We sell small toys online under our own brand, and want a spider toy car that a child pushes and lets go.
Parcels get crushed on the way, and broken legs and dead drives are what we expect to see as returns.

1. A spider on four wheels, with eight legs. It runs on from the push alone, forward or backward, with no batteries.
2. Let go at 1 m/s on a hard floor, it runs on for at least 2 m.
3. The legs step while it rolls. The foremost and rearmost toes rise and fall by at least 15 mm, and no toe touches the floor at up to 1 m/s. Front and rear legs keep their timing when a wheel skids.
4. It fits a box of 150 x 130 x 60 mm inside, wherever the legs have stopped, and weighs no more than 65 g.
5. Children lean on it while pushing. Allow 70 N down on its back and 0.1 N m at an axle.
6. Stopping the wheels dead at full speed does no harm.
7. A toe bent 10 mm out of place springs back. The toy survives a fall of 0.75 m onto a hard floor.
8. For ages three and up: no leg, wheel or tyre comes off under a pull of 67 N.
9. Hair and carpet fluff stay out of the drive.
10. Black, with red wheels and a glossy abdomen. We want other colours later without new tooling.
11. 200,000 a year, at no more than €1.60 each, packed, at the factory gate. It needs no upkeep.

## Design

**Two metres from one push**

I start with the energy. If rolling and gear drag come to 0.1 N, which I must measure later, 2 m takes 0.2 J. The toy itself, at a design mass of 48 g, holds only ½ × 0.048 × 1² = 0.024 J at 1 m/s. A wind-up spring could store the rest, but it usually winds one way only, and the toy must run both ways. A flywheel doesn't care about direction.

A zinc flywheel 16 mm across and 5.6 mm wide, with most of its metal in the rim, has about 1.47e-7 kg m². On an axle with 26 mm tyres it would turn at 77 rad/s and hold under half a millijoule. One gear stage after the axle gears, about 6 : 1 in all, gives some 17 mJ. Two stages give 14/9 × 36/9 × 39/10 = 24.3 : 1, so the flywheel turns at 1,870 rad/s (17,800 rpm) and holds ½ × 1.47e-7 × 1,870² = 0.26 J. I take two stages. Die casting gives the thin web and heavy rim without turning, which the price wouldn't bear.

**Linking the axles without scraping the floor**

Putting 0.26 J into the flywheel over a 0.3 m push takes nearly 0.9 N at the treads. The toy's weight is 0.47 N, so the child's palm has to supply grip, and I want all of it used. Both axles are therefore driven. The same link keeps front and rear legs in time.

The wheelbase is 45 mm, and an odd number of gears makes both axles turn the same way. Three equal gears would need a pitch diameter of 22.5 mm, and their teeth would run about 1 mm off the floor before any case is round them. Five gears of 14, 17, 9, 17 and 14 teeth, module 0.8, keep the axle gears to 13 mm. The case then clears the floor by 5.2 mm. The row fills the space between the axles, so the two fine stages, module 0.5, climb backward into the abdomen, which has the height for them.

At 0.1 N m an axle gear's tooth carries 100 / 5.6 = 17.9 N. On 5 mm of face, with a form factor of 0.25, that is 17.9 / (5 × 0.8 × 0.25) = 18 MPa, easy for acetal. Acetal also runs well on steel, so the idlers, centre gear and compound gear turn on fixed, bought 1.5 mm dowel pins.

**When the wheels stop dead**

With a rigid drive, the flywheel's energy would go into the fine teeth. I leave its pinion loose on the shaft and press the pinion's flange against the flywheel's flat face. A spring of 0.3 mm wire, squeezed from 4.2 to 2.3 mm, gives about 2.5 N. With friction near 0.2 at the flange and at the spring's end, the clutch slips at about 2.5 N mm, or 60 N mm at the axles. The flywheel can still be brought up to speed in 1.47e-7 × 1,870 / 0.0025 = 0.11 s, quicker than a normal push.

**Legs that step and give**

Legs that flap about lengthwise axes would change the span as they move, and would need the drive turned through a right angle. I let them rock about crosswise axes, parallel to the axles. The eight legs become four pairs, each one polypropylene moulding with its knees and ankles fixed. Hinged joints would add pieces and assembly time that the price has no room for. Polypropylene bends where a stiffer plastic would sooner crack.

Each pair turns on a 4 mm post, 16 mm from its axle. A closed yoke rides on a 9.8 mm eccentric with 3 mm of throw, moulded on the back of the hub, so it costs no extra piece. The outer toes are about 50 mm from the pivot, so they move 6 × 50 / 16 = 19 mm. An even swing would bring the lowest toe within 1 mm of the floor. I set the yoke 0.6 mm low, so the legs go 13.0° up and 8.6° down, and the lowest toe stays 2.6 mm clear.

The lever is a 2.4 mm plate in a 2.8 mm slot between the chassis wall and a guard. A barrel over 12 mm long keeps it upright on the post, and a washer-head screw keeps it on.

**Where a leaning child's weight goes**

On the middle line, the worst place to press is over the rear axle: 35 N on each wheel. The body's rim bears on webs that stand on the gear case's axle sleeves, and these end about 2 mm inboard of the middle of each bearing, so the sleeves bend little. The axle bends more: 35 N × 12.05 mm is 422 N mm, or 540 MPa in a 2 mm wire. That rules out soft wire, so the axles are hard-drawn C45. A hand 10 mm off the middle line puts 46.6 N on one wheel and makes it 715 MPa. As the axle turns this stress reverses, and the step at the gear's seat adds to it.

**Pieces and processes**

At 200,000 a year every plastic piece is injection moulded. Chassis, body, abdomen cover, both case halves and hubs are ABS. The cover is a piece of its own because only it needs a polished cavity, and it can change colour alone. The hubs are separate for their red. Tyres are TPE, stretched over the hub's rim. Legs are cored from below so that their walls stay thin. Axles and flywheel shaft are headed from wire, which forms their steps without cutting. There are no cables.

**Putting 43 pieces together**

The spring, pinion and flywheel go on their shaft, and a gear on each axle. The right case half takes pins, gears, flywheel and axles; the left half closes it with two screws. Leg pairs go on their posts, each under its own screw. This unit drops into the chassis, the body and cover go on top, and four screws from below hold them. The wheels are pressed on last, and the legs work at any timing of the eccentrics. The four screws free the covers, but the gears can be reached only after the wheels are pulled off. I accept that in a toy that needs no upkeep.

**Check against the brief**

- Runs both ways, no battery: met.
- 2 m run: 0.26 J / 0.1 N = 2.6 m, to be tested, since the drag is assumed.
- Toe stroke: met, about 19 mm. Toes off the floor: 2.6 mm when turned slowly; I estimate 2 mm left at 1.1 m/s, to be tested. A thick rug will catch them; whether rugs count is still to be asked of the buyer.
- Timing of the legs: met, through the gear row.
- Box: met. Span about 134 mm, length about 116 mm and height about 51 mm at the worst leg positions.
- Mass: 48 g is the design figure. A rough estimate comes to 55 g. Both are under 65 g; to be weighed.
- 70 N: not shown for the axle. Its wire's strength must be set and its fatigue life worked out, or it must be thicker; the shells are to be tested. 0.1 N m: the gear teeth take it at 18 MPa; the grip of gears and hubs on the axles' knurls is to be tested. Nothing slips between the axles, so a child who holds one and forces the other could bring the coarse teeth near yield at about 0.34 N m.
- Wheels stopped dead: the clutch covers it; its slip torque is to be tested.
- Toe bent 10 mm: I estimate that it recovers from 15 mm, to be tested. The fall is to be tested too.
- 67 N pull: I estimate that the screws hold the legs and that hubs hold past 100 N, but have no sum to show it. Legs, hubs and tyres are to be tested. A sideways pull at a knee bends the lever for good from about 7 N, and the guard from about 20 N: the leg stays on, but bent. This is my main weak spot, and it stays open: lever and guard need more thickness or ribs.
- Hair: the only ways into the case are the axle bores, with 0.15 mm of play. A plain hub would leave about 1 mm of bare axle beside it, where hair could wind and tug at a child. So each hub has a nose that runs 0.4 mm deep in the mouth of the axle's sleeve. The axles float 0.2 mm each way, so at least 0.4 - 0.2 = 0.2 mm stays covered and no axle is bare. The slot round the nose is 0.3 mm wide, 0.5 mm at most; a single hair could still find it, to be tested.
- Colours: met.
- Cost: not costed; tools, material, assembly and packing must be priced against €1.60 before release. One-piece leg pairs, eccentrics on the hubs, a cast flywheel and headed axles serve it.
- Crushed parcels: no verdict yet. The packing has to be designed, and must keep the load off the legs.
- No upkeep: axles and flywheel shaft run in plain ABS, the shaft's journals at 1.1 m/s, so a life test must show the wear.

design.py (build123d, millimetres) builds the pieces and their assembly, and ends with product, the parts list, where each made piece names the folder of its shop programs. Its other words: bodies: what moves as one, the first standing still; joins: how the copies of a body hold; joints: a tree, each at 0 in the pose drawn; holds_by: the pair that keeps a setting, or hand, or load; loops: pins that close a linkage; couples: gears, screws, belts and cables; rolls: how it runs on the floor; springs: their two ends; order: each copy with the way it comes from, and how far; show: about six seconds of the product at work; along: threaded on before the wire is fixed; carries: the load of its use; yearly: how many are made in a year; spec: the ratings, loads, sizes and flows of such a product. Part 1 of 2:

FILE: design.py
"""Flywheel spider: a push-and-go toy car with four driven wheels and four rocking leg pairs.

Shells are drawn with x forward, y to the spider's left and z up from the floor; turning pieces about their own z.
"""
from functools import cache
from math import acos, asin, atan, atan2, cos, degrees, pi, radians, sin, sqrt, tan

from build123d import *


DRAFT = 0.7
WALL = 0.95
SKIN = 0.95

# Wheels
WHEELBASE = 45
AXLE_X = WHEELBASE / 2
TYRE_D, TYRE_W, TYRE_EDGE, TYRE_CROWN = 26, 8.5, 2.1, 0.3
AXLE_Z = TYRE_D / 2
OVER_TYRES = 69
WHEEL_Y = (OVER_TYRES - TYRE_W) / 2
HUB_D, DOME_D, DOME_R, DISH_DEPTH = 19.6, 12.2, 17, 1.2
TYRE_SEAM, SEAM_W = -2.3, 0.3  # the mould's seam, on the inner shoulder
TYRE_WALL, TYRE_CORNER, TYRE_BORE, TYRE_STRETCH = 0.9, 0.8, 19.3, 0.1  # the tyre is a channel, stretched over the hub's rim
RIM_R, RIM_FRONT, RIM_BACK = TYRE_D / 2 - TYRE_WALL + TYRE_STRETCH, TYRE_W / 2 - TYRE_WALL, -2.7
HUB_WALL, HUB_RIBS, HUB_DRAFT = 1, 6, 0.7
HUB_BOSS_D, HUB_BOSS_END, HUB_BORE, HUB_GUIDE, HUB_FLOOR = 4.2, -7, 1.97, 2.1, 3  # the axle's tip stops on the bore's floor
HUB_NOSE_D, HUB_NOSE_L, HUB_COLLAR_D, HUB_COLLAR_GAP = 2.9, 0.4, 3.6, 0.3  # the nose runs in the sleeve's mouth, and keeps hair off the axle
AXLE_D, AXLE_L = 2, 2 * (WHEEL_Y + HUB_FLOOR)
AXLE_KNURL = (23.5, 27.5)  # from the middle
AXLE_GROOVES, GROOVE_D, GROOVE_W = (29, 31.3), 1.65, 0.8

# Gear train. A row of five coarse gears links the axles; two fine stages lead from its middle up to the flywheel, 24.3 : 1 in all.
# Gears: module, teeth, profile shift, tip diameter.
AXLE_GEAR, IDLER, CENTRE_PINION = (0.8, 14, 0.2, 13), (0.8, 17, 0.1, 15.4), (0.8, 9, 0.45, 9.3)
CENTRE_WHEEL, COMPOUND_PINION = (0.5, 36, 0, 19.1), (0.5, 9, 0.45, 5.8)
COMPOUND_WHEEL, FLYWHEEL_PINION = (0.5, 39, 0, 20.6), (0.5, 10, 0.45, 6.35)
PRESSURE_ANGLE, TOOTH_THINNING, ROOT_CLEARANCE, ROOT_ROUND = 20, 0.06, 0.25, 0.3
IDLER_REACH, CENTRE_REACH, COMPOUND_REACH, FLYWHEEL_REACH = 12.62, 10.78, 11.45, 12.48  # each from the shaft before it
IDLER_RISE, COMPOUND_RISE, FLYWHEEL_RISE = 5.5, 47, 4  # degrees; the last two lean toward the tail
# Shafts: forward of the middle, and above the axles.
IDLER_X, IDLER_UP = AXLE_X - IDLER_REACH * cos(radians(IDLER_RISE)), IDLER_REACH * sin(radians(IDLER_RISE))
CENTRE_AT = (0, IDLER_UP + sqrt(CENTRE_REACH ** 2 - IDLER_X ** 2))
COMPOUND_AT = (-COMPOUND_REACH * cos(radians(COMPOUND_RISE)), CENTRE_AT[1] + COMPOUND_REACH * sin(radians(COMPOUND_RISE)))
FLYWHEEL_AT = (COMPOUND_AT[0] - FLYWHEEL_REACH * cos(radians(FLYWHEEL_RISE)), COMPOUND_AT[1] + FLYWHEEL_REACH * sin(radians(FLYWHEEL_RISE)))
AXLES, IDLERS = [(AXLE_X, 0), (-AXLE_X, 0)], [(IDLER_X, IDLER_UP), (-IDLER_X, IDLER_UP)]
PINS = [*IDLERS, CENTRE_AT, COMPOUND_AT]
PIN_D, PIN_L, PIN_SEAT, RUNNING_PLAY = 1.5, 14, 1.52, 0.1
ROW_Y, ROW_FACE, WHEEL_FACE, GEAR_GAP, GEAR_FLOAT = -4.85, 5, 1.8, 0.45, 0.2
ROW_END = ROW_Y + ROW_FACE
CENTRE_Y = ROW_END + GEAR_GAP + WHEEL_FACE  # the left faces of the two fine wheels
COMPOUND_Y = CENTRE_Y + GEAR_GAP + WHEEL_FACE
GEAR_WEB, GEAR_RIM, GEAR_HUB_D, GEAR_CORNER = 0.8, 1.2, 6.2, 0.4
IDLER_WEB, IDLER_RIM, IDLER_HUB_D = 1.2, 1.6, 3.4
AXLE_RUNS, GEAR_SEAT_D, GEAR_TIGHT = 2.15, 2.4, 2.33
AXLE_GEAR_HUB_D, AXLE_GEAR_RIM, AXLE_GEAR_WEB, SPACER_D = 4.8, 1.3, 2, 3.9

# Flywheel and slip clutch. The shaft steps down from its collar to the pinion's seat, the flywheel's seat and the journal.
DISC_D, DISC_T, DISC_RIM, DISC_WEB, DISC_HUB_D, DISC_HUB_L, DISC_BORE = 16, 5.6, 1.55, 0.8, 3.4, 4, 1.45
SHAFT_D, DISC_SEAT_D, JOURNAL_D, JOURNAL_END = 2, 1.5, 1.2, 9.6
PINION_Y, PINION_L, FLANGE_D, FLANGE_T, FLANGE_RELIEF_D = 1.35, 3.55, 9, 0.85, 6
SPRING_WIRE, SPRING_D, SPRING_COILS, SPRING_FREE, SPRING_L = 0.3, 2.8, 3.5, 4.2, 2.3
SPRING_Y = PINION_Y + PINION_L
COLLAR_D, COLLAR_T, COLLAR_Y = 3.3, 0.5, SPRING_Y + SPRING_L

# Screws: tapping screws 2 x 6 in cored bosses; those of the leg pivots have washer heads
SCREW_D, SCREW_L, SCREW_PITCH, SCREW_HEAD_D = 2, 6, 0.9, 3.8
WASHER_HEAD_D, WASHER_T, WASHER_HEAD_H = 5.5, 0.5, 1.5
PILOT_D, CLEAR_D, BOSS_D, SCREW_SEAT = 1.6, 2.2, 4.2, 1.2
TOWER_D, TOWER_BORE, SPIGOT = 6.3, 4.5, 1
FRONT_TOWER, REAR_TOWER = (16.4, 10.3, 24), (-15.2, 10.8, 25)

# Gear case
CASE_IN, CASE_WALL, CASE_CORNER, TIP_GAP = 5.25, 0.9, 0.5, 0.35
CASE_OUT = CASE_IN + CASE_WALL
CASE_WAIST = ((9.2, 16.4), -4)  # where its back turns up toward the flywheel
SLEEVE_D, SLEEVE_FOOT_D, SLEEVE_END, SLEEVE_RELIEF, BEARING_L = 4.4, 7.6, 19.8, 2.5, 2.5
SLEEVE_MOUTH_D, SLEEVE_MOUTH = 3.3, 0.7  # the recess for the hub's nose, at the bearing's outer end
SLEEVE_WEB_T, SLEEVE_WEB_END, SLEEVE_GUSSET = 1.2, 16.5, 5.5  # the body's rim bears on these webs, close to the wheels
POST_D, POST_CORE, POST_END, POST_ROOT_D, POST_ROOT_END = 4, 2.2, 21, 5.6, 8.35
PIN_BOSS_D, STOP_RIB_T, END_FLOAT, SEAT_PLAY = 3.4, 0.9, 0.25, 0.2
EARS = [((30.5, 5.6), (28, 4)), ((-32.2, 7), (-28.5, 7))]  # the screw, and where its ear leaves the wall
DOWELS, DOWEL_D, DOWEL_L, DOWEL_BOSS_D = [((13.2, 13.2), (12.5, 11.2)), ((-14.5, 25.9), (-14.3, 23.9))], 1.5, 2, 3.5
FENDER = [(-20.5, 21.7), (-22.1, 21.7), (-25.4, 18.4), (-25.4, 16.8), (-21.6, 20.6), (-20.5, 20.6)]  # closes the chassis' rear corner

# Chassis
FLOOR_Z, DECK_Z, JAW_Z, CHIN_Z = 6, 21.8, 14.2, 11.7
SIDE_Y, REAR_X, JAW_X, CHIN_X, DECK_END = 20, -27, 26, 33, -21
FENDER_Z, TAIL_Z = 17, 15.5  # the tail round the gear case
UNDERSIDE = [(JAW_X, FLOOR_Z), (CHIN_X, CHIN_Z), (39, CHIN_Z), (41.3, 13.5)]
CHASSIS_WALL = 1.1
CHASSIS_PLAN = [(41.4, 5.4), (40.6, 11.8), (34.3, 19), (JAW_X, 16.5), (16, 16.5), (12.6, SIDE_Y), (REAR_X, SIDE_Y), (REAR_X, 7.9), (-32, 7.9)]
GUARD_Y, GUARD_T, GUARD_X, GUARD_Z, GUARD_CORNER, GUARD_LEAD = 22.8, 1.4, 18.5, 22.5, 1.6, 0.4
BRIDGE_X, WEB_X, WEB_Z, WEB_T, GUSSET_Y = 8, 1.5, 21, 0.9, 8.5  # two webs box the guard to the wall, and a gusset ties that to the floor
WINDOW = (-29, 31, CASE_OUT + 0.25)  # rear, front, half width

# Leg levers, and the eccentrics on the hubs
PIVOT_X = 6.5
LEVER_Y, LEVER_T = 20.2, 2.4
ARM = AXLE_X - PIVOT_X
THROW, ECCENTRIC_D, ECCENTRIC_Y, ECCENTRIC_LEAD = 3, 9.8, 20.4, 0.3
SWEEP_R = THROW + ECCENTRIC_D / 2 + 0.4  # the guards are cut back to this behind the wheels
YOKE_DROP, YOKE_PLAY, YOKE_BAR = 0.6, 0.2, 1.6  # the legs' weight keeps the play under the eccentric
LOWEST, HIGHEST = degrees(asin((THROW - YOKE_DROP) / ARM)), degrees(asin((THROW + YOKE_DROP) / ARM))
PIVOT_PLAY, BARREL_D, BARREL_Y = 0.15, 6, POST_ROOT_END + 0.15  # the barrel keeps the lever upright on its post
NAVE_D, NAVE_Y, NAVE_PLAY = 7.8, 18.6, 0.3  # under load the nave bears in the seat between chassis and body
RECESS_W, RECESS_Y = WASHER_HEAD_D + 0.4, POST_END - 0.15  # for the screw's head
BAR_UNDER, BAR_TOP, STEM_FRONT, STEM_UNDER, STEM_ROUND = 13.4, 17.7, 11, 9.5, 1.8  # from the pivot
ROOT_Y = 18.3

# Legs with the lever level. Knee: out from the pivot, sideways, above the pivot; headings of thigh and shin; drops of thigh, shin and foot; the foot's length.
PAIRS = {
    "front": {"bar": (4.4, 20.5), "outer": ((33, 33.5, 26.7), 43, 43, 42, 50, 57, 13.2), "inner": ((12.5, 36.8, 28), 80, 91, 48, 45, 55, 21.2)},
    "rear": {"bar": (2, 20.5), "outer": ((30.8, 32.6, 26.7), 40, 42, 42, 43, 51, 16.2), "inner": ((8.8, 36.3, 29), 80, 83, 49, 43.5, 52.5, 21.6)},
}
SHIN_L = 23.5
KNEE_D, KNEE_W, ANKLE_D, ANKLE_W = 5, 7.7, 3.8, 7.1
# Bars: half width, its loss along the bar and toward the back, then rows of (along, underside, shoulder, back, half width of the back).
THIGH = (3.7, 0, 0.09, [(-2, 1.5, 3.7, 4.4, 2.5), (2.7, 1.3, 4, 4.6, 2.6), (4.7, 1.1, 4.4, 4.9, 2.8), (6.2, 0.4, 4.6, 5, 2.8), (10, 0.4, 4.8, 5.2, 2.8), (12.6, 0.6, 4.75, 5.15, 2.8), (14.2, 1.6, 4.65, 5.05, 2.8), (19, 1.9, 3.9, 4.3, 2.8), (25, 0.4, 2, 2.4, 2.8)])
THIGH_RIDGE = (2.9, 0, 0.09, [(2.9, 3, 4.1, 4.4, 2.1), (4.5, 3, 5.2, 5.5, 2.1), (10, 3, 5.7, 6, 2.1), (14, 3, 5.6, 5.9, 2.1), (19, 2.5, 4.8, 5.1, 2.1), (24.8, 1, 2.9, 3.2, 2.1)])
THIGH_ROOT = (*THIGH[:3], [(11, -5, 3.5, 3.9, 2.8), (23, -5, 2, 2.4, 2.8)])  # a gusset under the outer thigh, where no core passes the yoke
KNEE = (3.2, 0.02, 0.05, [(-3, 0.6, 2, 2.6, 2.2), (-1.2, -1.2, 2.6, 3.4, 2.2), (2.6, -1.1, 2.4, 3.2, 2.2), (4.6, -1.4, 1.4, 2, 2.2), (8, -1.6, 1.2, 1.8, 2)])
KNEE_CAP = (2.4, 0.03, 0.1, [(-2.6, 2, 2.6, 2.9, 1.7), (-0.8, 2, 3.6, 3.9, 1.7), (2.9, 2, 3.4, 3.7, 1.7), (3.9, 2, 2.4, 2.7, 1.5)])
KNEE_TONGUE = (1.7, 0.05, 0.1, [(-1.6, 2.5, 3, 3.2, 1.2), (-0.3, 2.5, 4.1, 4.3, 1), (2.5, 2.5, 3.9, 4.1, 0.95), (3.1, 2.5, 3.3, 3.5, 0.8)])
SHIN = (3.65, 0.025, 0.12, [(3.7, 1.2, 1.7, 2.3, 2.3), (4.8, 0.1, 2, 2.9, 2.3), (7, -2.3, 2, 3, 2.3), (SHIN_L + 0.4, -1.4, 1.2, 1.9, 2.2)])
SHIN_PLATE = (3.95, 0.025, 0.12, [(15, -1.7, -1.4, -1.2, 3.2), (17, -1.6, 0.3, 0.6, 3), (SHIN_L - 1, -1.3, 0.4, 0.7, 2.9)])
SHIN_TAB = (1.25, 0, 0.1, [(SHIN_L - 3.4, 1.4, 1.8, 2, 0.9), (SHIN_L - 3, 1.4, 2.3, 2.45, 0.9), (SHIN_L + 0.7, 1.2, 1.95, 2.1, 0.9)])
# The round noses of cap and tongue: (along, height, radius) of the foot and of the top.
NOSES = [((4.6, 2.2, 2.2), (3, 3.65, 1.75)), ((3.2, 3.3, 1.25), (2.4, 4.05, 1))]
TOE_L = 7
HOLLOW_DRAFT = 3  # the legs are cored out from below

# Head: height, lean of the wall from upright, and the half outline from nose to nape.
HEAD = [
    (13.5, 0, [(41.5, 0), (40.7, 6), (37.3, 11.4), (31, 15), (22, 16.6), (13.2, 16.3), (9, 11), (7, 0)]),
    (17.5, 3, [(41.3, 0), (40.5, 6), (37.1, 11.3), (30.9, 14.8), (22, 16.4), (13.3, 16.1), (9.1, 10.9), (7.1, 0)]),
    (21.5, 12, [(40.7, 0), (39.9, 5.9), (36.7, 11), (30.7, 14.4), (22, 16), (13.4, 15.8), (9.3, 10.7), (7.2, 0)]),
    (25, 25, [(39.1, 0), (38.5, 5.6), (35.7, 10.3), (30.2, 13.5), (21.9, 15.2), (13.6, 15.1), (9.5, 10.3), (7.4, 0)]),
    (28, 38, [(36.8, 0), (36.3, 5.1), (33.8, 9.2), (29, 12), (21.6, 13.8), (13.9, 13.9), (9.8, 9.6), (7.6, 0)]),
    (31, 50, [(33, 0), (32.6, 4.2), (30.7, 7.4), (26.9, 9.7), (21, 11.3), (14.4, 11.6), (10.3, 8.2), (8.1, 0)]),
    (33, 65, [(28.4, 0), (28.1, 3.1), (26.7, 5.4), (24, 7.1), (19.9, 8.1), (15, 8.1), (11.4, 5.8), (9.3, 0)]),
    (34, 80, [(24, 0), (23.8, 1.9), (22.9, 3.2), (21.2, 4.2), (18.8, 4.7), (15.8, 4.6), (13.2, 3.3), (11.8, 0)]),
]
# Ridges: rows of (x, half width and height of the foot, half width and height of the edge, height of the middle).
CROWN = [(19.3, 5.6, 32, 4.4, 33.2, 33.4), (21.5, 7.6, 31.5, 3.5, 35.5, 35.7), (24.1, 9.3, 30.5, 5.4, 34.9, 35.3), (27.5, 9.7, 29.5, 6, 33.9, 34.4), (31, 9.6, 28, 6.4, 32.5, 33), (34.3, 9.1, 26, 6.5, 30.7, 31.2), (38.4, 6.2, 23, 5.2, 25, 25.6)]
BAR = [(25, 2.2, 33.5, 1.8, 34.6, 34.7), (26.2, 2.3, 33, 1.4, 35.3, 35.4), (28, 2.3, 32.5, 1.4, 35, 35.1), (31, 2.3, 31, 1.4, 33.8, 33.9), (34, 2.2, 29.5, 1.3, 32.1, 32.2), (35.3, 1.3, 28.5, 0.6, 30.6, 30.7), (35.8, 0.8, 28, 0.4, 28.9, 29)]
BAR_HEEL = [(23.3, 1.9, 33.8, 1.5, 34.9, 35), (23.8, 2, 33.8, 1.4, 35.6, 35.7), (24.8, 2, 33.6, 1.4, 35.4, 35.5), (25.9, 2, 33.3, 1.3, 35.1, 35.2), (26.6, 1.9, 33.3, 1.2, 34.6, 34.7)]
EYES = [((36, 3.6, 26.7), 2.3), ((36.5, 7.25, 24.8), 1.9)]
CHEEK = [(29.6, 8.2), (31.4, 14.6), (31.4, 20), (12.9, 20), (13, 15), (14.2, 11.8), (19.5, 8.4)]
CHEEK_RISE, FRAME_W, FRAME_RISE = 0.6, 0.8, 0.3
# Blocks: rows of (height, front, half width).
MUZZLE = [(13.5, 41.7, 6.3), (22.5, 40.9, 6.1), (24.7, 39.3, 5.2)]
CHIN = [(13.5, 42.3, 3.7), (18.8, 41.7, 2), (19.6, 40.9, 1.8)]
JAW = [(13.5, [(24, 8), (39, 8), (40.6, 11.8), (34.3, 19), (24, 15.9)]), (19.7, [(24.2, 8.2), (38.8, 8.2), (40.4, 11.8), (34.2, 18.8), (24.2, 15.8)]), (21.7, [(24.4, 8.4), (35, 8.4), (35.6, 10.5), (30.8, 14), (24.4, 14.9)])]
JAW_PAD_AT, JAW_PAD_HEADING = (37.45, 15.4), 41
# Pads on the jaws: rows of (height at the fang's end and at the outer end, front, half width).
JAW_PAD = [(13.5, 13.5, 0.95, 4.1), (15.6, 17.2, 0.85, 3.7), (16.1, 17.7, 0.35, 3.6), (17, 18.7, 0.3, 3.4), (17.4, 19.1, -0.3, 3.2)]
LOWER_JAW_PAD = [(CHIN_Z - 1, CHIN_Z - 1, 0.75, 3.9), (JAW_Z + 1, JAW_Z + 1, 0.6, 3.75)]
FANG_Y, FANG_W, FANG_EDGE, FANG_TIP_Z = 8.3, 5.5, 0.7, 10
FANG_BACK = [(36, 21.8), (41.5, 21.2), (46.6, 16.9), (48.7, FANG_TIP_Z)]
FANG_UNDER = [(46.8, FANG_TIP_Z), (45.2, 12.7), (42.9, JAW_Z)]
FANG_STRIPE = [(42.3, 20.4), (42.7, 21.2), (45.3, 19.2), (47.3, 16.6), (47.35, 15)]
FANG_STRIPE_W = 2.6
FANG_CUFF = [(35.5, 22.5), (41.8, 21.7), (42.2, 13.5), (35.5, 13.5)]

# Abdomen: the collar of the body, and the cover on it
SEAM_Z = 30
COLLAR = [(13, 0), (10.9, 10), (5.6, 14.6), (0, 17.2), (-7, 18.3), (-15, 18.2), (-23, 16.7), (-30.7, 13.3), (-37.4, 7.6), (-40.4, 0)]
COLLAR_LEAN = 2
OPENING = [(7, 0), (4.7, 8.2), (0, 11.8), (-7, 13.4), (-15, 13.4), (-22, 11.3), (-28, 7.4), (-31.6, 0)]
LIP_H, LIP_T = 1, 0.9
LEDGE_RIB_X, LEDGE_RIB_T = 4, 1
NAPE_X, NAPE_W, NAPE_T = (7.5, 12.8), 5, 1.8  # the ledge is thicker where it joins the head
NECK = [(15.3, 4.4), (11.5, 6.8), (9.8, 9), (8.6, 12), (8, 22), (-45, 22)]
SEAM_GAP = 0.15
EGG_Z, EGG_FULLNESS = 28.5, 1.4  # the section is a pointed arch: 1 would be a gable, 2 an ellipse
EGG = [(-36, 2.4, 30.9), (-34.6, 5, 33.2), (-32, 8.2, 36), (-28, 11.6, 39), (-23, 14.5, 41.6), (-17, 16.4, 43.6), (-11, 16.9, 44.5), (-5, 16.4, 44.4), (0, 15.3, 43.1), (4, 13.4, 41.2), (8, 10.8, 38.3), (12, 8.5, 35.1), (17, 6.2, 31.7)]  # x, half width, top
BANDS = [
    [(-5.5, 0), (-4.6, 7.3), (-1.2, 11), (-1.2, 14), (-1.8, 19)],
    [(-15, 0), (-14, 8.4), (-10.8, 12.9), (-10.9, 15.2), (-11.4, 19)],
    [(-25.5, 0), (-24, 8.3), (-20.7, 12.8), (-20.2, 18)],
]
BAND_W, BAND_RISE, CREST_W, CREST_RISE = 2.3, 0.5, 1.3, 0.85
PANEL = [(-3.9, 7.8), (3.2, 7.2), (8.7, 5.7), (10.3, 6), (9.6, 12), (3, 19), (-1.5, 19), (-1.1, 11.2)]
PANEL_RISE = 0.4
BORDER = [(-4.1, 7.3), (3.1, 6.7), (8.6, 5.2), (10.6, 5.5), (10.3, 6.5), (8.8, 6.3), (3.3, 7.8), (-3.6, 8.4)]
BORDER_RISE = 0.7
SPINE = [(5.8, 5.3), (1, 6), (-4.9, 6.6)]
SPINE_RISE = 0.3
GILL = [(-8.9, 13.1), (-8.5, 19), (-9.6, 19), (-9.3, 13.1)]
RAIL_Y = 2.4
RAIL = [(6, 1.1, 37.2, 0.85, 38.9, 39), (7, 1.1, 36.9, 0.8, 39.7, 39.8), (9.5, 1.1, 35.2, 0.8, 38, 38.1), (12, 1.1, 33.2, 0.8, 35.9, 36), (14.4, 1.1, 31.4, 0.8, 33.6, 33.7), (15.1, 1.1, 31, 0.85, 31.9, 32)]
RUNG_X, RUNG_RISE = (9.2, 13.1), 0.35
SIDE_RUNGS, SIDE_RUNG_Y, SIDE_RUNG_W = [(6.7, 9), (9.9, 13.1)], 3.8, 1.8
PADS = [
    [(-4.4, 6, 40, 5.3, 41.7, 44.8), (-3.3, 6.1, 39.8, 5.1, 42.7, 45.4), (-0.4, 5.8, 39.2, 4.8, 42, 44.4), (0.7, 5.5, 38.8, 4.9, 40.1, 42.7)],
    [(0.9, 5.6, 38.4, 5, 40, 42.6), (1.8, 5.7, 38, 5.1, 41.1, 43.6), (5, 5.1, 36.5, 4.3, 39.9, 42), (6.4, 4.7, 36, 4.1, 37.2, 39.2)],
]

FAR = 150


def slope(angle):
    return tan(radians(angle))


def both(half):
    """A whole outline from its left half, which runs from front to rear."""
    return half + [(x, -y) for x, y in reversed(half) if y]


def grown(outline, by):
    """An anticlockwise outline, moved outward."""
    moved = []
    for a, b, c in zip(outline[-1:] + outline, outline, outline[1:] + outline[:1]):
        u, v = (Vector(b) - Vector(a)).normalized(), (Vector(c) - Vector(b)).normalized()
        step = (u + v) * (by / (1 + u.dot(v)))
        moved.append((b[0] + step.Y, b[1] - step.X))
    return moved


def loop(outline, z, smooth=False):
    points = [Vector(x, y, z) for x, y in outline]
    return Wire([Edge.make_spline(points, periodic=True, parameters=list(range(len(points) + 1)))]) if smooth else Wire.make_polygon(points)


def faceted(sections):
    """A ruled loft through polygons, whose flat sides are true planes."""
    sections = [[Vector(point) for point in points] for points in sections]
    faces = [Face(Wire.make_polygon(sections[k])) for k in (0, -1)]
    for near, far in zip(sections, sections[1:]):
        for a, b, c, d in zip(near, near[1:] + near[:1], far[1:] + far[:1], far):
            twist = (b - a).cross(c - a).normalized().dot(d - a)
            faces.append(Face(Wire.make_polygon([a, b, c, d])) if abs(twist) < 1e-9 else Face.make_surface_from_curves(Edge.make_line(a, b), Edge.make_line(d, c)))
    return Solid(Shell(faces)).fix()


def drafted(outline, z0, z1, angle=DRAFT, smooth=False):
    """A block on the outline at z0, which narrows on its way to z1."""
    return Solid.make_loft([loop(outline, z0, smooth), loop(grown(outline, -abs(z1 - z0) * slope(angle)), z1, smooth)], ruled=True)


def across(profile, y0=-FAR, y1=FAR):
    """A side profile of (x, z), drawn across."""
    return Solid.extrude(Face(Wire.make_polygon([(x, y0, z) for x, z in profile])), (0, y1 - y0, 0))


def peg(d, z0, z1, at=(0, 0), angle=DRAFT):
    """A round boss or core pin of diameter d at z0, which narrows on its way to z1."""
    return Solid.make_cone(d / 2, d / 2 - abs(z1 - z0) * slope(angle), abs(z1 - z0), Plane((*at, z0), x_dir=(1, 0, 0), z_dir=(0, 0, z1 - z0)))


def bore(d, z0, z1, at=(0, 0)):
    return Solid.make_cylinder(d / 2, z1 - z0, Plane((*at, z0), x_dir=(1, 0, 0), z_dir=(0, 0, 1)))


def lead_in(d, z, way, at=(0, 0), size=0.3):
    """The chamfer at the mouth of a hole that runs from z that way."""
    return peg(d + 2 * size, z, z + way * (size + 0.05), at, 45)


def above(z):
    return Solid.make_box(2 * FAR, 2 * FAR, FAR, Plane((-FAR, -FAR, z)))


def pair(shape):
    return [shape, shape.mirror(Plane.XZ)]


def ridge(rows, by=0.0):
    """A gabled pad that is curved along x between its two bevelled ends."""
    sections = [[(x, -foot - by, low), (x, foot + by, low), (x, edge + by, high + by), (x, 0, middle + by), (x, -edge - by, high + by)] for x, foot, low, edge, high, middle in rows]
    return Solid.make_loft([Wire.make_polygon(points) for points in sections[1:-1]]).fuse(faceted(sections[:2]), faceted(sections[-2:]))


def block(rows, rear):
    return faceted([[(rear, -half, z), (front, -half, z), (front, half, z), (rear, half, z)] for z, front, half in rows])


# ---------------------------------------------------------------- body

@cache
def head(by=0.0):
    return Solid.make_loft([loop(grown(both(half), by * cos(radians(lean))), z + by * sin(radians(lean)), True) for z, lean, half in HEAD])


def tapered_across(face, half_width, angle=1):
    """A side face drawn across the fang, widest at the fang's tip."""
    top = half_width - 15 * slope(angle)
    wedge = faceted([[(x, FANG_Y - half_width, FANG_TIP_Z - 2), (x, FANG_Y + half_width, FANG_TIP_Z - 2), (x, FANG_Y + top, FANG_TIP_Z + 13), (x, FANG_Y - top, FANG_TIP_Z + 13)] for x in (30, 55)])
    return Solid.extrude(Plane.XZ * face, (0, 2 * FANG_Y, 0)) & wedge


def fang():
    with BuildSketch() as side:
        with BuildLine():
            Polyline(FANG_UNDER[-1], (FANG_BACK[0][0], JAW_Z), *FANG_BACK[:2])
            ThreePointArc(*FANG_BACK[1:])
            Line(FANG_BACK[-1], FANG_UNDER[0])
            ThreePointArc(*FANG_UNDER)
        make_face()
    with BuildSketch() as stripe:
        with BuildLine():
            ThreePointArc(*FANG_STRIPE[1:4])
            Polyline(*FANG_STRIPE[3:], (43, 16), *FANG_STRIPE[:2])
        make_face()
    with BuildPart() as part:
        add(tapered_across(side.face(), FANG_W / 2))
        fillet(part.edges().sort_by(SortBy.LENGTH)[-2:], FANG_EDGE)
        add(tapered_across(stripe.face(), FANG_STRIPE_W / 2, 2))
        with BuildPart() as cuff:
            add(tapered_across(Face(loop(FANG_CUFF, 0)), FANG_W / 2 + 0.3))
            fillet(cuff.faces().sort_by(Axis.Z)[-1].edges().sort_by(Axis.X)[1:], FANG_EDGE + 0.1)
    return part.part


def fang_room():
    with BuildSketch() as side:
        with BuildLine():
            ThreePointArc((41.2, 19.9), (44.2, 17.8), (46.2, 14.8))
            Polyline((46.2, 14.8), (46.4, 9), (36, 9), (36.2, 20), (41.2, 19.9))
        make_face()
    return tapered_across(side.face(), FANG_W / 2 - SKIN, 2)


def jaw_pad(rows):
    pad = faceted([[(-0.8, -half, inner), (front, -half, inner), (front, half, outer), (-0.8, half, outer)] for inner, outer, front, half in rows])
    return Pos(*JAW_PAD_AT) * Rot(0, 0, JAW_PAD_HEADING) * pad


def body_rim(lift=0.0):
    """All that lies under the body's rim."""
    return across([(-FAR, -FAR), (-FAR, DECK_Z + lift), (JAW_X + lift, DECK_Z + lift), (JAW_X + 0.2 + lift, JAW_Z + lift), (FANG_UNDER[-1][0], JAW_Z + lift), (FANG_UNDER[-1][0], -FAR)])


@cache
def body_skin():
    with BuildPart() as skin:
        add(head())
        add(pair(head(CHEEK_RISE) & drafted(CHEEK, 20, 35, 1)))
        add(pair(head(FRAME_RISE) & drafted(grown(CHEEK, FRAME_W), 20, 35, 1)))
        add([ridge(CROWN), ridge(BAR), ridge(BAR_HEEL)])
        for centre, r in EYES:
            add(pair(Pos(centre) * Solid.make_sphere(r)))
        add([block(MUZZLE, 35), block(CHIN, 38)])
        add(pair(faceted([[(x, y, z) for x, y in plan] for z, plan in JAW])))
        add(pair(jaw_pad(JAW_PAD)))
        add(pair(fang()))
        with BuildPart() as collar:
            add(drafted(both(COLLAR), DECK_Z - 1, SEAM_Z, COLLAR_LEAN, smooth=True))
            fillet(collar.edges().sort_by(Axis.Z)[-1], 0.4)
        add(drafted(both([(18, 13), (12.6, SIDE_Y - 0.15), (DECK_END, SIDE_Y - 0.15)]), DECK_Z - 1, DECK_Z + WALL))
        add(drafted(grown(both(NECK), SEAM_GAP), SEAM_Z, SEAM_Z + 10, -DRAFT), mode=Mode.SUBTRACT)
        add(drafted(grown(both(OPENING), LIP_T), SEAM_Z - 0.5, SEAM_Z + LIP_H, 3, smooth=True))
        add(drafted(both(OPENING), SEAM_Z - WALL, SEAM_Z + 2, -1, smooth=True), mode=Mode.SUBTRACT)
        add(body_rim(), mode=Mode.SUBTRACT)
        for x in (PIVOT_X, -PIVOT_X):  # tongues that close the levers' seats in the chassis
            add(pair(drafted(strip((x - NAVE_D / 2, x + NAVE_D / 2), SIDE_Y - 0.25 - WALL / 2, WALL), DECK_Z + 0.1, AXLE_Z + (NAVE_D + NAVE_PLAY) / 2, 0.55)))
    return skin.part


def screw_boss(x, y, tower_z, cored_to):
    """A boss that hangs from a shell and stands in a tower of the chassis."""
    foot = tower_z - SPIGOT
    with BuildPart() as boss:
        add(peg(BOSS_D, foot, cored_to + 7, (x, y), -0.5))
        add([peg(PILOT_D, foot, cored_to, (x, y), 0.5), lead_in(PILOT_D, foot, 1, (x, y))], mode=Mode.SUBTRACT)
    return boss.part


@cache
def body_room():
    # The inside of the body, with two screw bosses and the ribs that tie them to the collar's ledge
    boss_x, boss_y, boss_z = FRONT_TOWER
    with BuildPart() as room:
        add(head(-SKIN))
        add(ridge(CROWN[1:-2], -1.4))
        add(pair(faceted([[(x, y, z - k * SKIN / 2) for x, y in grown(plan, -SKIN)] for k, (z, plan) in enumerate(JAW[:2], 1)])))
        add(pair(fang_room()))
        add(drafted(grown(both(NECK), SEAM_GAP + SKIN), SEAM_Z - WALL, SEAM_Z + 10, -DRAFT), mode=Mode.SUBTRACT)
        add(drafted(grown(both(COLLAR), -SKIN), DECK_Z - 2, SEAM_Z - WALL, COLLAR_LEAN, smooth=True))
        add(pair(screw_boss(*FRONT_TOWER, 30.4)), mode=Mode.SUBTRACT)
        add(pair(drafted(strip((LEDGE_RIB_X, boss_x - PILOT_D), boss_y, LEDGE_RIB_T), boss_z + 1, 36, -0.5)), mode=Mode.SUBTRACT)
        add(pair(drafted(strip(NAPE_X, boss_y, NAPE_W), SEAM_Z - NAPE_T, 36, -3)), mode=Mode.SUBTRACT)
    return room.part


def make_body():
    with BuildPart() as part:
        add(body_skin())
        add(body_room(), mode=Mode.SUBTRACT)
    return part.part


# ---------------------------------------------------------------- abdomen cover

@cache
def egg(by=0.0):
    sections = []
    for before, (x, half, top), after in zip(EGG[:1] + EGG, EGG, EGG[1:] + EGG[-1:]):
        rise = atan((after[2] - before[2]) / (after[0] - before[0]))
        reach = lambda a: (abs(sin(a)) ** EGG_FULLNESS + abs(cos(a)) ** EGG_FULLNESS) ** (-1 / EGG_FULLNESS)
        arch = [(half * reach(a) * sin(a), (EGG_Z - top) * reach(a) * cos(a)) for k in range(16) for a in [k * pi / 8]]
        sections.append(Plane.YZ.offset(x - by * sin(rise)) * Pos(0, EGG_Z) * loop(grown(arch, by * cos(rise)), 0, True))
    return Solid.make_loft(sections)


def relief(outline, rise):
    """A patch of the cover, outlined from above, that stands proud of it."""
    return egg(rise) & drafted(outline, SEAM_Z - 1, 48, 0.8)


def band(line, width):
    path = [(x, -y) for x, y in reversed(line[1:])] + line
    return [(x + width / 2, y) for x, y in path] + [(x - width / 2, y) for x, y in reversed(path)]


def strip(xs, y, width):
    return [(xs[0], y - width / 2), (xs[1], y - width / 2), (xs[1], y + width / 2), (xs[0], y + width / 2)]


@cache
def cover_skin():
    with BuildPart() as skin:
        add(egg())
        add(relief(both(SPINE), SPINE_RISE))
        add(pair(relief(PANEL, PANEL_RISE)) + pair(relief(GILL, PANEL_RISE)))
        add(pair(relief(BORDER, BORDER_RISE)))
        for width, rise in ((BAND_W, BAND_RISE), (CREST_W, CREST_RISE)):
            add([relief(band(line, width), rise) for line in BANDS])
        add([rung for xs in SIDE_RUNGS for rung in pair(relief(strip(xs, SIDE_RUNG_Y, SIDE_RUNG_W), RUNG_RISE))])
        add(relief(strip(RUNG_X, 0, 2 * RAIL_Y), RUNG_RISE))
        add(pair(Pos(0, RAIL_Y) * ridge(RAIL)))
        add([ridge(rows) for rows in PADS])
        add(drafted(both(NECK), SEAM_Z, 50), mode=Mode.INTERSECT)
    return skin.part


@cache
def cover_room():
    with BuildPart() as room:
        add(egg(-WALL))
        add(drafted(grown(both(NECK), -WALL), SEAM_Z - 1, 50), mode=Mode.INTERSECT)
    return room.part


def cover_bosses():
    return pair(screw_boss(*REAR_TOWER, 35.5) - (above(SEAM_Z + 2) - egg(-WALL / 2)))


def make_abdomen():
    with BuildPart() as part:
        add(cover_skin())
        add(cover_room(), mode=Mode.SUBTRACT)
        add(cover_bosses())
    return part.part


# ---------------------------------------------------------------- chassis

def chassis_under(lift=0.0):
    """All that lies under the chassis' floor, which rises to the lower jaw."""
    return across(grown([(-FAR, -FAR), (FAR, -FAR), (FAR, UNDERSIDE[-1][1]), *UNDERSIDE[::-1], (-FAR, FLOOR_Z)], lift))


TOWERS = [((x, side * y), top) for x, y, top in (FRONT_TOWER, REAR_TOWER) for side in (1, -1)]


def tower_holes(at, top):
    """The screw's well from below, its clearance hole, and the socket for the boss."""
    return [peg(TOWER_BORE, FLOOR_Z - 1, top - SPIGOT - SCREW_SEAT, at, 0.55), bore(CLEAR_D, FLOOR_Z, top, at), peg(BOSS_D + 0.25, top, top - SPIGOT, at, 3)]


def u_slot(x, d, lift=0.0):
    """A seat that is open upward, for a sleeve of the gear case or a lever's nave."""
    r, z = d / 2, AXLE_Z + lift
    with BuildSketch(Plane.XZ) as seat:
        with BuildLine():
            ThreePointArc((x - r, z), (x, z - r), (x + r, z))
            Polyline((x + r, z), (x + r + 0.2, DECK_Z + 1), (x - r - 0.2, DECK_Z + 1), (x - r, z))
        make_face()
    return extrude(seat.sketch, SIDE_Y + 1, both=True, mode=Mode.PRIVATE)


def along(profile, half):
    """A section of (y, z), drawn along the spider."""
    return Solid.extrude(Face(Wire.make_polygon([(-half, y, z) for y, z in profile])), (2 * half, 0, 0))


def sweeps():
    """The rooms of the two eccentrics on the left, open downward."""
    with BuildSketch(Plane.XZ.offset(-GUARD_Y + 1)) as side:
        with BuildLine():
            ThreePointArc((-SWEEP_R, 0), (0, SWEEP_R), (SWEEP_R, 0))
            Polyline((SWEEP_R, 0), (SWEEP_R + AXLE_Z * slope(1), -AXLE_Z), (-SWEEP_R - AXLE_Z * slope(1), -AXLE_Z), (-SWEEP_R, 0))
        make_face()
    room = extrude(side.sketch, -GUARD_T - 2, mode=Mode.PRIVATE)
    return [Pos(x, 0, AXLE_Z) * room for x in (AXLE_X, -AXLE_X)]


def guard():
    """The plate outside the levers, with a lead-in for them, and what ties it to the tray."""
    with BuildPart() as part:
        add(drafted(strip((-GUARD_X, GUARD_X), GUARD_Y + GUARD_T / 2, GUARD_T), FLOOR_Z, GUARD_Z, 0.55))
        fillet(part.edges().filter_by(Axis.Y).group_by(Axis.Z)[-1], GUARD_CORNER)
        add(along([(GUARD_Y, GUARD_Z - 3 * GUARD_LEAD), (GUARD_Y + 2 * GUARD_LEAD, GUARD_Z + GUARD_LEAD), (GUARD_Y, GUARD_Z + GUARD_LEAD)], FAR), mode=Mode.SUBTRACT)
        add(sweeps(), mode=Mode.SUBTRACT)
        middle, width = (SIDE_Y + GUARD_Y) / 2, GUARD_Y - SIDE_Y + 1.2
        add(drafted(strip((-BRIDGE_X, BRIDGE_X), middle, width), FLOOR_Z, FLOOR_Z + WALL, 3))
        add([drafted(strip((x - WEB_T / 2 - 0.1, x + WEB_T / 2 + 0.1), middle, width), FLOOR_Z + 0.5, WEB_Z, 0.55) for x in (WEB_X, -WEB_X)])
        add(drafted(strip((-WEB_T / 2 - 0.1, WEB_T / 2 + 0.1), 0, FAR), FLOOR_Z, WEB_Z, 0.55) & along([(GUSSET_Y, FLOOR_Z + 0.5), (SIDE_Y - 0.6, FLOOR_Z + 0.5), (SIDE_Y - 0.6, WEB_Z)], FAR))
    return part.part


def make_chassis():
    """A tray with the lower jaw, two guards over the levers, and four screw towers."""
    plan = both(CHASSIS_PLAN)
    with BuildPart() as part:
        add(drafted(plan, FLOOR_Z, DECK_Z, 0.55))
        add(pair(jaw_pad(LOWER_JAW_PAD)))
        add(drafted(grown(plan, -CHASSIS_WALL - 0.1), FLOOR_Z, DECK_Z + 1, -0.55) - chassis_under(WALL), mode=Mode.SUBTRACT)
        add(across([(JAW_X - 0.1, DECK_Z + 1), (JAW_X + 0.1, JAW_Z), (FAR, JAW_Z), (FAR, DECK_Z + 1)]), mode=Mode.SUBTRACT)
        add(across([(DECK_END, DECK_Z + WALL), (REAR_X + 0.2, FENDER_Z), (REAR_X + 0.1, TAIL_Z), (-FAR, TAIL_Z), (-FAR, DECK_Z + WALL)]), mode=Mode.SUBTRACT)
        add(pair(guard()))
        add([peg(TOWER_D, FLOOR_Z + 0.5, top, at, 0.55) for at, top in TOWERS])
        add([hole for tower in TOWERS for hole in tower_holes(*tower)], mode=Mode.SUBTRACT)
        for side in (1, -1):
            add([u_slot(side * AXLE_X, SLEEVE_D + SEAT_PLAY, SEAT_PLAY / 2), u_slot(side * PIVOT_X, NAVE_D + NAVE_PLAY)], mode=Mode.SUBTRACT)
        add(drafted(strip(WINDOW[:2], 0, 2 * WINDOW[2]), FLOOR_Z - 1, JAW_Z, -0.55), mode=Mode.SUBTRACT)
        add(chassis_under(), mode=Mode.SUBTRACT)
    return part.part


# ---------------------------------------------------------------- gear case
# A half lies with its joint face on z = 0, x forward and y up from the axles; the left half is mirrored.

CASE_ROOM = [(AXLES[0], AXLE_GEAR[3] / 2 + TIP_GAP), CASE_WAIST, (COMPOUND_AT, COMPOUND_WHEEL[3] / 2 + TIP_GAP), (FLYWHEEL_AT, DISC_D / 2 + TIP_GAP), (AXLES[1], AXLE_GEAR[3] / 2 + TIP_GAP)]
BELLY = CASE_ROOM[0][1] + CASE_WALL
HOLE_FLOOR = PIN_L / 2 + END_FLOAT
JOURNAL_RUNS = JOURNAL_D + RUNNING_PLAY


def belt(circles):
    """The face inside a belt that runs anticlockwise round each (centre, radius); a negative radius bends it inward."""
    runs, edges = [], []
    for (a, ra), (b, rb) in zip(circles, circles[1:] + circles[:1]):
        way = Vector(b) - Vector(a)
        out = way.normalized().rotate(Axis.Z, -degrees(acos((ra - rb) / way.length)))
        runs.append((Vector(a) + out * ra, Vector(b) + out * rb))
    for (start, end), (after, _) in zip(runs, runs[1:] + runs[:1]):
        edges += [Edge.make_line(start, end), Edge.make_tangent_arc(end, end - start, after)]
    return Face(Wire(edges))


def case_block(wall):
    with BuildPart() as part:
        extrude(belt([(at, r + wall) for at, r in CASE_ROOM]), CASE_IN + wall, dir=(0, 0, 1), taper=DRAFT)
        fillet(part.faces().sort_by(Axis.Z)[-1].edges(), CASE_CORNER + wall)
    return part.part


def ear(at, root, d, height):
    with BuildPart() as part:
        with BuildSketch():
            SlotCenterPoint((Vector(at) + Vector(root)) / 2, at, d)
        extrude(amount=height, taper=DRAFT)
    return part.part


def case_half(ear_height, thrusts):
    """thrusts: the shafts whose gears bear on a boss inside, and the height of each boss' face."""
    web = strip((-SLEEVE_WEB_T / 2, SLEEVE_WEB_T / 2), (DECK_Z - AXLE_Z + SLEEVE_D / 2 - 0.5) / 2, DECK_Z - AXLE_Z - SLEEVE_D / 2 + 0.5)
    gusset = faceted([[(x, y, z) for x, y in strip((-SLEEVE_WEB_T / 2, SLEEVE_WEB_T / 2), (top + 1.5) / 2, top - 1.5)] for top, z in ((SLEEVE_GUSSET, SLEEVE_WEB_END), (SLEEVE_D / 2, SLEEVE_END - 0.3))])
    root = CASE_OUT - 0.5
    with BuildPart() as part:
        add(case_block(CASE_WALL))
        add([ear(*place, BOSS_D + 0.2, ear_height) for place in EARS])
        add([ear(*place, DOWEL_BOSS_D, DOWEL_L + 1.3) for place in DOWELS])
        add([Pos(axle) * rib for axle in AXLES for rib in (drafted(web, SLEEVE_WEB_END, 0, -0.55), gusset)])
        add(case_block(0), mode=Mode.SUBTRACT)
        add(drafted([(x, z - AXLE_Z) for x, z in FENDER], root, SIDE_Y - CHASSIS_WALL - 0.4, 0.55))
        add([peg(PIN_BOSS_D + 0.2, root, HOLE_FLOOR + CASE_WALL, at, 3) for at in PINS])
        add([peg(PIN_BOSS_D + 0.1, CASE_IN + 0.1, face, at) for at, face in thrusts])
        for axle, pivot in zip(AXLES, [(PIVOT_X, 0), (-PIVOT_X, 0)]):
            add([peg(SLEEVE_D + 0.25, root, SLEEVE_END, axle, 0.55), peg(SLEEVE_FOOT_D, root, CASE_OUT + 1.4, axle, 40)])
            add([peg(SLEEVE_RELIEF, CASE_IN - 1, SLEEVE_END - BEARING_L, axle, 0.5), bore(AXLE_RUNS, CASE_IN, SLEEVE_END, axle), bore(SLEEVE_MOUTH_D, SLEEVE_END - SLEEVE_MOUTH, SLEEVE_END, axle)], mode=Mode.SUBTRACT)
            add([peg(POST_ROOT_D, root, POST_ROOT_END, pivot, 3), peg(POST_D, POST_END - 0.3, root, pivot, -0.5), peg(POST_D, POST_END - 0.3, POST_END, pivot, 30)])
            add([peg(POST_CORE, CASE_IN, POST_END - SCREW_L - 2, pivot, 0.55), peg(PILOT_D, POST_END, POST_END - SCREW_L - 1, pivot, 0.5), lead_in(PILOT_D, POST_END, -1, pivot, 0.2)], mode=Mode.SUBTRACT)
        for at in PINS:
            face = dict(thrusts).get(at, CASE_IN)
            add([bore(PIN_SEAT, CASE_IN - 1, HOLE_FLOOR, at), lead_in(PIN_SEAT, face, 1, at, 0.2)], mode=Mode.SUBTRACT)
            if face < CASE_IN - 1:
                add(peg(PIN_SEAT + 0.1, face, CASE_IN - 1, at, 0.55), mode=Mode.SUBTRACT)
    return part.part


def stop_rib(at, face):
    """A rib from the belly up to a pin, on which its gear bears where a wheel leaves no room for a boss."""
    x, up = at
    low, high = CASE_WALL / 2 - BELLY, up - PIN_D
    return drafted(strip((x - STOP_RIB_T / 2, x + STOP_RIB_T / 2), (low + high) / 2, high - low), face, CASE_IN + 0.1, -0.55)


def make_case_left():
    pocket, floor = COLLAR_Y + COLLAR_T + 0.4, JOURNAL_END + END_FLOAT
    with BuildPart() as part:
        add(case_half(SCREW_L + 0.3, [(at, COMPOUND_Y + GEAR_FLOAT) for at in [*AXLES, COMPOUND_AT]]))
        add([stop_rib(at, ROW_END + GEAR_FLOAT) for at in IDLERS] + [stop_rib(CENTRE_AT, CENTRE_Y + GEAR_FLOAT)])
        add([peg(COLLAR_D + 2.8, CASE_OUT - 0.5, pocket + CASE_WALL, FLYWHEEL_AT, 3), peg(PIN_BOSS_D, pocket, floor + CASE_WALL, FLYWHEEL_AT, 3)])
        add([peg(COLLAR_D + 0.9, CASE_IN, pocket, FLYWHEEL_AT, 3), bore(JOURNAL_RUNS, pocket, floor, FLYWHEEL_AT), lead_in(JOURNAL_RUNS, pocket, 1, FLYWHEEL_AT, 0.2)], mode=Mode.SUBTRACT)
        add([hole for at, _ in EARS for hole in (peg(PILOT_D, 0, SCREW_L - 0.6, at, 0.5), lead_in(PILOT_D, 0, 1, at))], mode=Mode.SUBTRACT)
        add([hole for at, _ in DOWELS for hole in (bore(DOWEL_D + 0.12, 0, DOWEL_L + 0.4, at), lead_in(DOWEL_D, 0, 1, at, 0.2))], mode=Mode.SUBTRACT)
        mirror(about=Plane.XZ, mode=Mode.REPLACE)
    return part.part


def make_case_right():
    with BuildPart() as part:
        add(case_half(SCREW_SEAT, [(at, GEAR_FLOAT - ROW_Y) for at in [*AXLES, *IDLERS, CENTRE_AT]] + [(COMPOUND_AT, GEAR_FLOAT - ROW_END)]))
        add(peg(PIN_BOSS_D, CASE_OUT - 0.5, HOLE_FLOOR + CASE_WALL, FLYWHEEL_AT, 3))
        add([bore(JOURNAL_RUNS, CASE_IN, HOLE_FLOOR, FLYWHEEL_AT), lead_in(JOURNAL_RUNS, CASE_IN, 1, FLYWHEEL_AT, 0.2)], mode=Mode.SUBTRACT)
        add([bore(CLEAR_D, 0, SCREW_SEAT, at) for at, _ in EARS], mode=Mode.SUBTRACT)
        add([dowel for at, _ in DOWELS for dowel in (bore(DOWEL_D, 0.3 - DOWEL_L, 0, at), peg(DOWEL_D, 0.3 - DOWEL_L, -DOWEL_L, at, 30))])
    return part.part


# ---------------------------------------------------------------- gears, flywheel and axles

def root_radius(gear):
    module, teeth, shift, _ = gear
    return module * (teeth / 2 + shift - 1) - ROOT_CLEARANCE


def toothed(gear):
    """The face of an involute spur gear with fully rounded roots, and a tooth on its x axis."""
    module, teeth, shift, tip_d = gear
    pitch, alpha = module * teeth / 2, radians(PRESSURE_ANGLE)
    base, root = pitch * cos(alpha), root_radius(gear)
    foot = root + ROOT_ROUND * module
    involute = lambda r: tan(acos(base / r)) - acos(base / r)
    half = lambda r: (module * (pi / 2 + 2 * shift * tan(alpha)) - TOOTH_THINNING) / (2 * pitch) + involute(pitch) - involute(max(r, base))
    radii = [foot + (tip_d / 2 - foot) * k / 5 for k in range(6)]
    edges = []
    for k in range(teeth):
        at = lambda r, angle: Vector(r, 0).rotate(Axis.Z, degrees(angle + 2 * pi * k / teeth))
        rising, falling = [at(r, -half(r)) for r in radii], [at(r, half(r)) for r in reversed(radii)]
        gap = [falling[-1], at(root, pi / teeth), at(foot, 2 * pi / teeth - half(foot))]
        edges += [Edge.make_spline(rising), Edge.make_line(rising[-1], falling[0]), Edge.make_spline(falling), Edge.make_three_point_arc(*gap)]
    return Face(Wire(edges))


def gear_wheel(gear, face, hub_d, rim, web):
    inner, outer = hub_d / 2, root_radius(gear) - rim
    with BuildPart() as part:
        extrude(toothed(gear), face, dir=(0, 0, 1))
        with BuildSketch(Plane.XZ):
            with Locations([((inner + outer) / 2, z) for z in (0, face)]):
                RectangleRounded(outer - inner, face - web, GEAR_CORNER)
        revolve(axis=Axis.Z, mode=Mode.SUBTRACT)
    return part.part


def pin_hole(length):
    return [bore(PIN_D + RUNNING_PLAY, 0, length), lead_in(PIN_D + RUNNING_PLAY, length, -1, size=0.15)]

def make_axle_gear():
    """Its bore passes freely over the axle's end, grips the larger seat, and stops on it with a step."""
    step, length = (GEAR_TIGHT - AXLE_RUNS) / 2, COMPOUND_Y - ROW_Y
    with BuildPart() as part:
        add(gear_wheel(AXLE_GEAR, ROW_FACE, AXLE_GEAR_HUB_D, AXLE_GEAR_RIM, AXLE_GEAR_WEB))
        add(peg(SPACER_D, length, ROW_FACE - 0.1, angle=-DRAFT))
        add([bore(GEAR_TIGHT, 0, SEAT_TOP - step), peg(GEAR_TIGHT, SEAT_TOP - step, SEAT_TOP, angle=45), bore(AXLE_RUNS, 0, length), lead_in(GEAR_TIGHT, 0, 1)], mode=Mode.SUBTRACT)
    return part.part


def make_idler_gear():
    with BuildPart() as part:
        add(gear_wheel(IDLER, ROW_FACE, IDLER_HUB_D, IDLER_RIM, IDLER_WEB))
        add(pin_hole(ROW_FACE), mode=Mode.SUBTRACT)
    return part.part


def stepped_gear(wheel, pinion, length):
    with BuildPart() as part:
        add(gear_wheel(wheel, WHEEL_FACE, GEAR_HUB_D, GEAR_RIM, GEAR_WEB))
        extrude(Pos(0, 0, WHEEL_FACE / 2) * toothed(pinion), length - WHEEL_FACE / 2, dir=(0, 0, 1))
        add(pin_hole(length), mode=Mode.SUBTRACT)
    return part.part


def make_centre_gear():
    return stepped_gear(CENTRE_WHEEL, CENTRE_PINION, CENTRE_Y - ROW_Y)


def make_compound_gear():
    return stepped_gear(COMPOUND_WHEEL, COMPOUND_PINION, COMPOUND_Y - ROW_END)


def make_flywheel_pinion():
    """Its flange is the slip clutch, and bears on the flywheel with its rim only."""
    with BuildPart() as part:
        add(bore(FLANGE_D, 0, FLANGE_T + 0.1))
        extrude(toothed(FLYWHEEL_PINION), PINION_L, dir=(0, 0, 1))
        add([bore(SHAFT_D + RUNNING_PLAY, 0, PINION_L), peg(FLANGE_RELIEF_D, 0, 0.1, angle=45)], mode=Mode.SUBTRACT)
    return part.part


def turned(profile):
    with BuildPart() as part:
        with BuildSketch(Plane.XZ):
            Polygon(*profile, align=None)
        revolve(axis=Axis.Z)
    return part.part


def make_flywheel_disc():
    """A heavy rim on a thin web, whose flat face is the clutch's."""
    r, hub = DISC_D / 2, DISC_HUB_D / 2
    with BuildPart() as part:
        with BuildSketch(Plane.XZ) as section:
            Polygon((DISC_BORE / 2, 0), (r, 0), (r - DISC_T * slope(1.3), DISC_T), (r - DISC_RIM + 0.1, DISC_T), (r - DISC_RIM - 0.15, DISC_WEB), (hub + 0.1, DISC_WEB), (hub - 0.1, DISC_HUB_L), (DISC_BORE / 2, DISC_HUB_L), align=None)
            fillet(section.vertices().group_by(Axis.Y)[1], 0.5)
        revolve(axis=Axis.Z)
    return part.part


def shaft_profile(d, length, point):
    """The (r, z) of a pointed wire, from end to end."""
    return [(0, -length / 2), (d / 2 - point, -length / 2), (d / 2, point - length / 2), (d / 2, length / 2 - point), (d / 2 - point, length / 2), (0, length / 2)]


SEAT_CHAMFER = (GEAR_SEAT_D - AXLE_D) / 2
SEAT_TOP = ROW_FACE - (AXLE_RUNS - AXLE_D) / 2
PLAIN_AXLE = shaft_profile(AXLE_D, AXLE_L, 0.3)
AXLE_PROFILE = PLAIN_AXLE[:3] + [(AXLE_D / 2, ROW_Y), (GEAR_SEAT_D / 2, ROW_Y + SEAT_CHAMFER), (GEAR_SEAT_D / 2, ROW_END - SEAT_CHAMFER), (AXLE_D / 2, ROW_END)] + PLAIN_AXLE[3:]
DISC_SEAT = (PINION_Y - DISC_HUB_L, PINION_Y)
SHAFT_PROFILE = [(0, -PIN_L / 2), (JOURNAL_D / 2 - 0.2, -PIN_L / 2), (JOURNAL_D / 2, 0.2 - PIN_L / 2), (JOURNAL_D / 2, DISC_SEAT[0] - 0.5), *[(DISC_SEAT_D / 2, z) for z in DISC_SEAT],
                 (SHAFT_D / 2, PINION_Y), (SHAFT_D / 2, COLLAR_Y), (COLLAR_D / 2, COLLAR_Y), (COLLAR_D / 2, COLLAR_Y + COLLAR_T),
                 (JOURNAL_D / 2, COLLAR_Y + COLLAR_T), (JOURNAL_D / 2, JOURNAL_END - 0.2), (JOURNAL_D / 2 - 0.2, JOURNAL_END), (0, JOURNAL_END)]


def make_flywheel_shaft():
    # Its collar seats the clutch spring; the flywheel is pressed home to the shoulder, which sets the spring's length. The knurl under it is drawn plain
    return turned(SHAFT_PROFILE)


def make_axle():
    # Hard-drawn wire with an upset seat for the gear. Straight knurls turn the gear and the hubs, and ring grooves keep the hubs on. The knurls are drawn plain
    with BuildPart() as part:
        add(turned(AXLE_PROFILE))
        with BuildSketch(Plane.XZ):
            with Locations([(AXLE_D / 2, side * y) for y in AXLE_GROOVES for side in (1, -1)]):
                Rectangle(AXLE_D - GROOVE_D, GROOVE_W)
        revolve(axis=Axis.Z, mode=Mode.SUBTRACT)
    return part.part


def make_clutch_spring():
    # It presses with 2.5 N, so that the clutch slips at about 2.5 N mm, or 60 N mm at the wheels. Its coils are drawn as a tube
    with BuildPart() as part:
        with BuildSketch():
            Circle(SPRING_D / 2)
            Circle(SPRING_D / 2 - SPRING_WIRE, mode=Mode.SUBTRACT)
        extrude(amount=SPRING_L)
    return part.part


def make_gear_pin():
    """ISO 2338, 1.5 x 14; trapped in blind holes of both case halves."""
    return turned([(r, z + PIN_L / 2) for r, z in shaft_profile(PIN_D, PIN_L, 0.15)])


SHANK = [(0, -SCREW_L), (0.2, -SCREW_L), (SCREW_D / 2, 1.6 - SCREW_L), (SCREW_D / 2, 0)]


def make_screw():
    """Pan-head tapping screw, 2 x 6."""
    return turned(SHANK + [(SCREW_HEAD_D / 2, 0), (SCREW_HEAD_D / 2, 0.96), (1.3, 1.66), (0, 1.66)])


def make_pivot_screw():
    """Washer-head tapping screw, 2 x 6; it seats on the post, and leaves the lever free."""
    return turned(SHANK + [(WASHER_HEAD_D / 2, 0), (WASHER_HEAD_D / 2, WASHER_T), (1.7, WASHER_T), (1.2, WASHER_HEAD_H), (0, WASHER_HEAD_H)])


# ---------------------------------------------------------------- wheels

def make_hub():
    """A dished cup whose rim fills the tyre. Behind, it carries the legs' eccentric, a tube round its boss."""
    face, r, dome, end = TYRE_W / 2, HUB_D / 2, DOME_D / 2, ECCENTRIC_Y - WHEEL_Y
    dish, shelf, corner = face - DISH_DEPTH, RIM_FRONT - HUB_WALL, RIM_FRONT - TYRE_CORNER
    collar, tip = SLEEVE_END + HUB_COLLAR_GAP - WHEEL_Y, SLEEVE_END - HUB_NOSE_L - WHEEL_Y
    with BuildPart() as back:
        rib = drafted(strip((1.5, RIM_R), 0, HUB_WALL), -1, face, -DRAFT) & across([(0, face), (RIM_R, face), (RIM_R, shelf - 0.6), (0, -0.6)])
        with PolarLocations(0, HUB_RIBS):
            add(rib)
        add([peg(ECCENTRIC_D, end + ECCENTRIC_LEAD, face, (THROW, 0), -HUB_DRAFT), peg(ECCENTRIC_D, end + ECCENTRIC_LEAD, end, (THROW, 0), 45)])
        add(peg(ECCENTRIC_D - 2 * HUB_WALL, end, face, (THROW, 0), HUB_DRAFT), mode=Mode.SUBTRACT)
        add(drafted(strip((1.5, THROW + ECCENTRIC_D / 2 - 0.6), 0, HUB_WALL), end + ECCENTRIC_LEAD, face, -0.55))
        add([peg(HUB_BOSS_D, HUB_BOSS_END, face, angle=-0.55), peg(HUB_BOSS_D - 0.4, end + ECCENTRIC_LEAD, face, angle=-0.55)])
        add(turned([(0, end), (RIM_R - 0.5, end), (RIM_R - 0.5, shelf + 0.2), (r - 0.5, shelf + 0.2), (r - 0.5, face - 0.6), (dome, dish - 0.4), (0, face - 0.5)]), mode=Mode.INTERSECT)
    with BuildPart() as part:
        with BuildSketch(Plane.XZ):
            with BuildLine():
                RadiusArc((0, face), (dome, dish), DOME_R)
                Polyline((dome, dish), (dome + 0.3, dish + 0.4), (r - 0.4, face), (r - 0.05, face - 0.3), (r, RIM_FRONT), (RIM_R - TYRE_CORNER, RIM_FRONT), (RIM_R - 0.03, corner), (RIM_R, 0),
                         (RIM_R - 0.03, RIM_BACK), (RIM_R - HUB_WALL - 0.04, RIM_BACK), (RIM_R - HUB_WALL - 0.12, shelf), (r - HUB_WALL, shelf), (r - HUB_WALL - 0.1, face - 1.1), (dome + 0.5, dish - HUB_WALL + 0.1), (dome - 0.2, dish - HUB_WALL))
                RadiusArc((dome - 0.2, dish - HUB_WALL), (0, face - HUB_WALL), HUB_WALL - DOME_R)
                Line((0, face - HUB_WALL), (0, face))
            make_face()
        revolve(axis=Axis.Z)
        add(back.part)
        add([peg(HUB_COLLAR_D, collar, end + 1, angle=-0.55), peg(HUB_NOSE_D, tip, end + 0.5, angle=-0.55)])
        add([bore(HUB_BORE, HUB_BOSS_END, HUB_FLOOR), bore(HUB_GUIDE, tip, HUB_BOSS_END), lead_in(HUB_GUIDE, tip, 1, size=0.15)], mode=Mode.SUBTRACT)
    return part.part
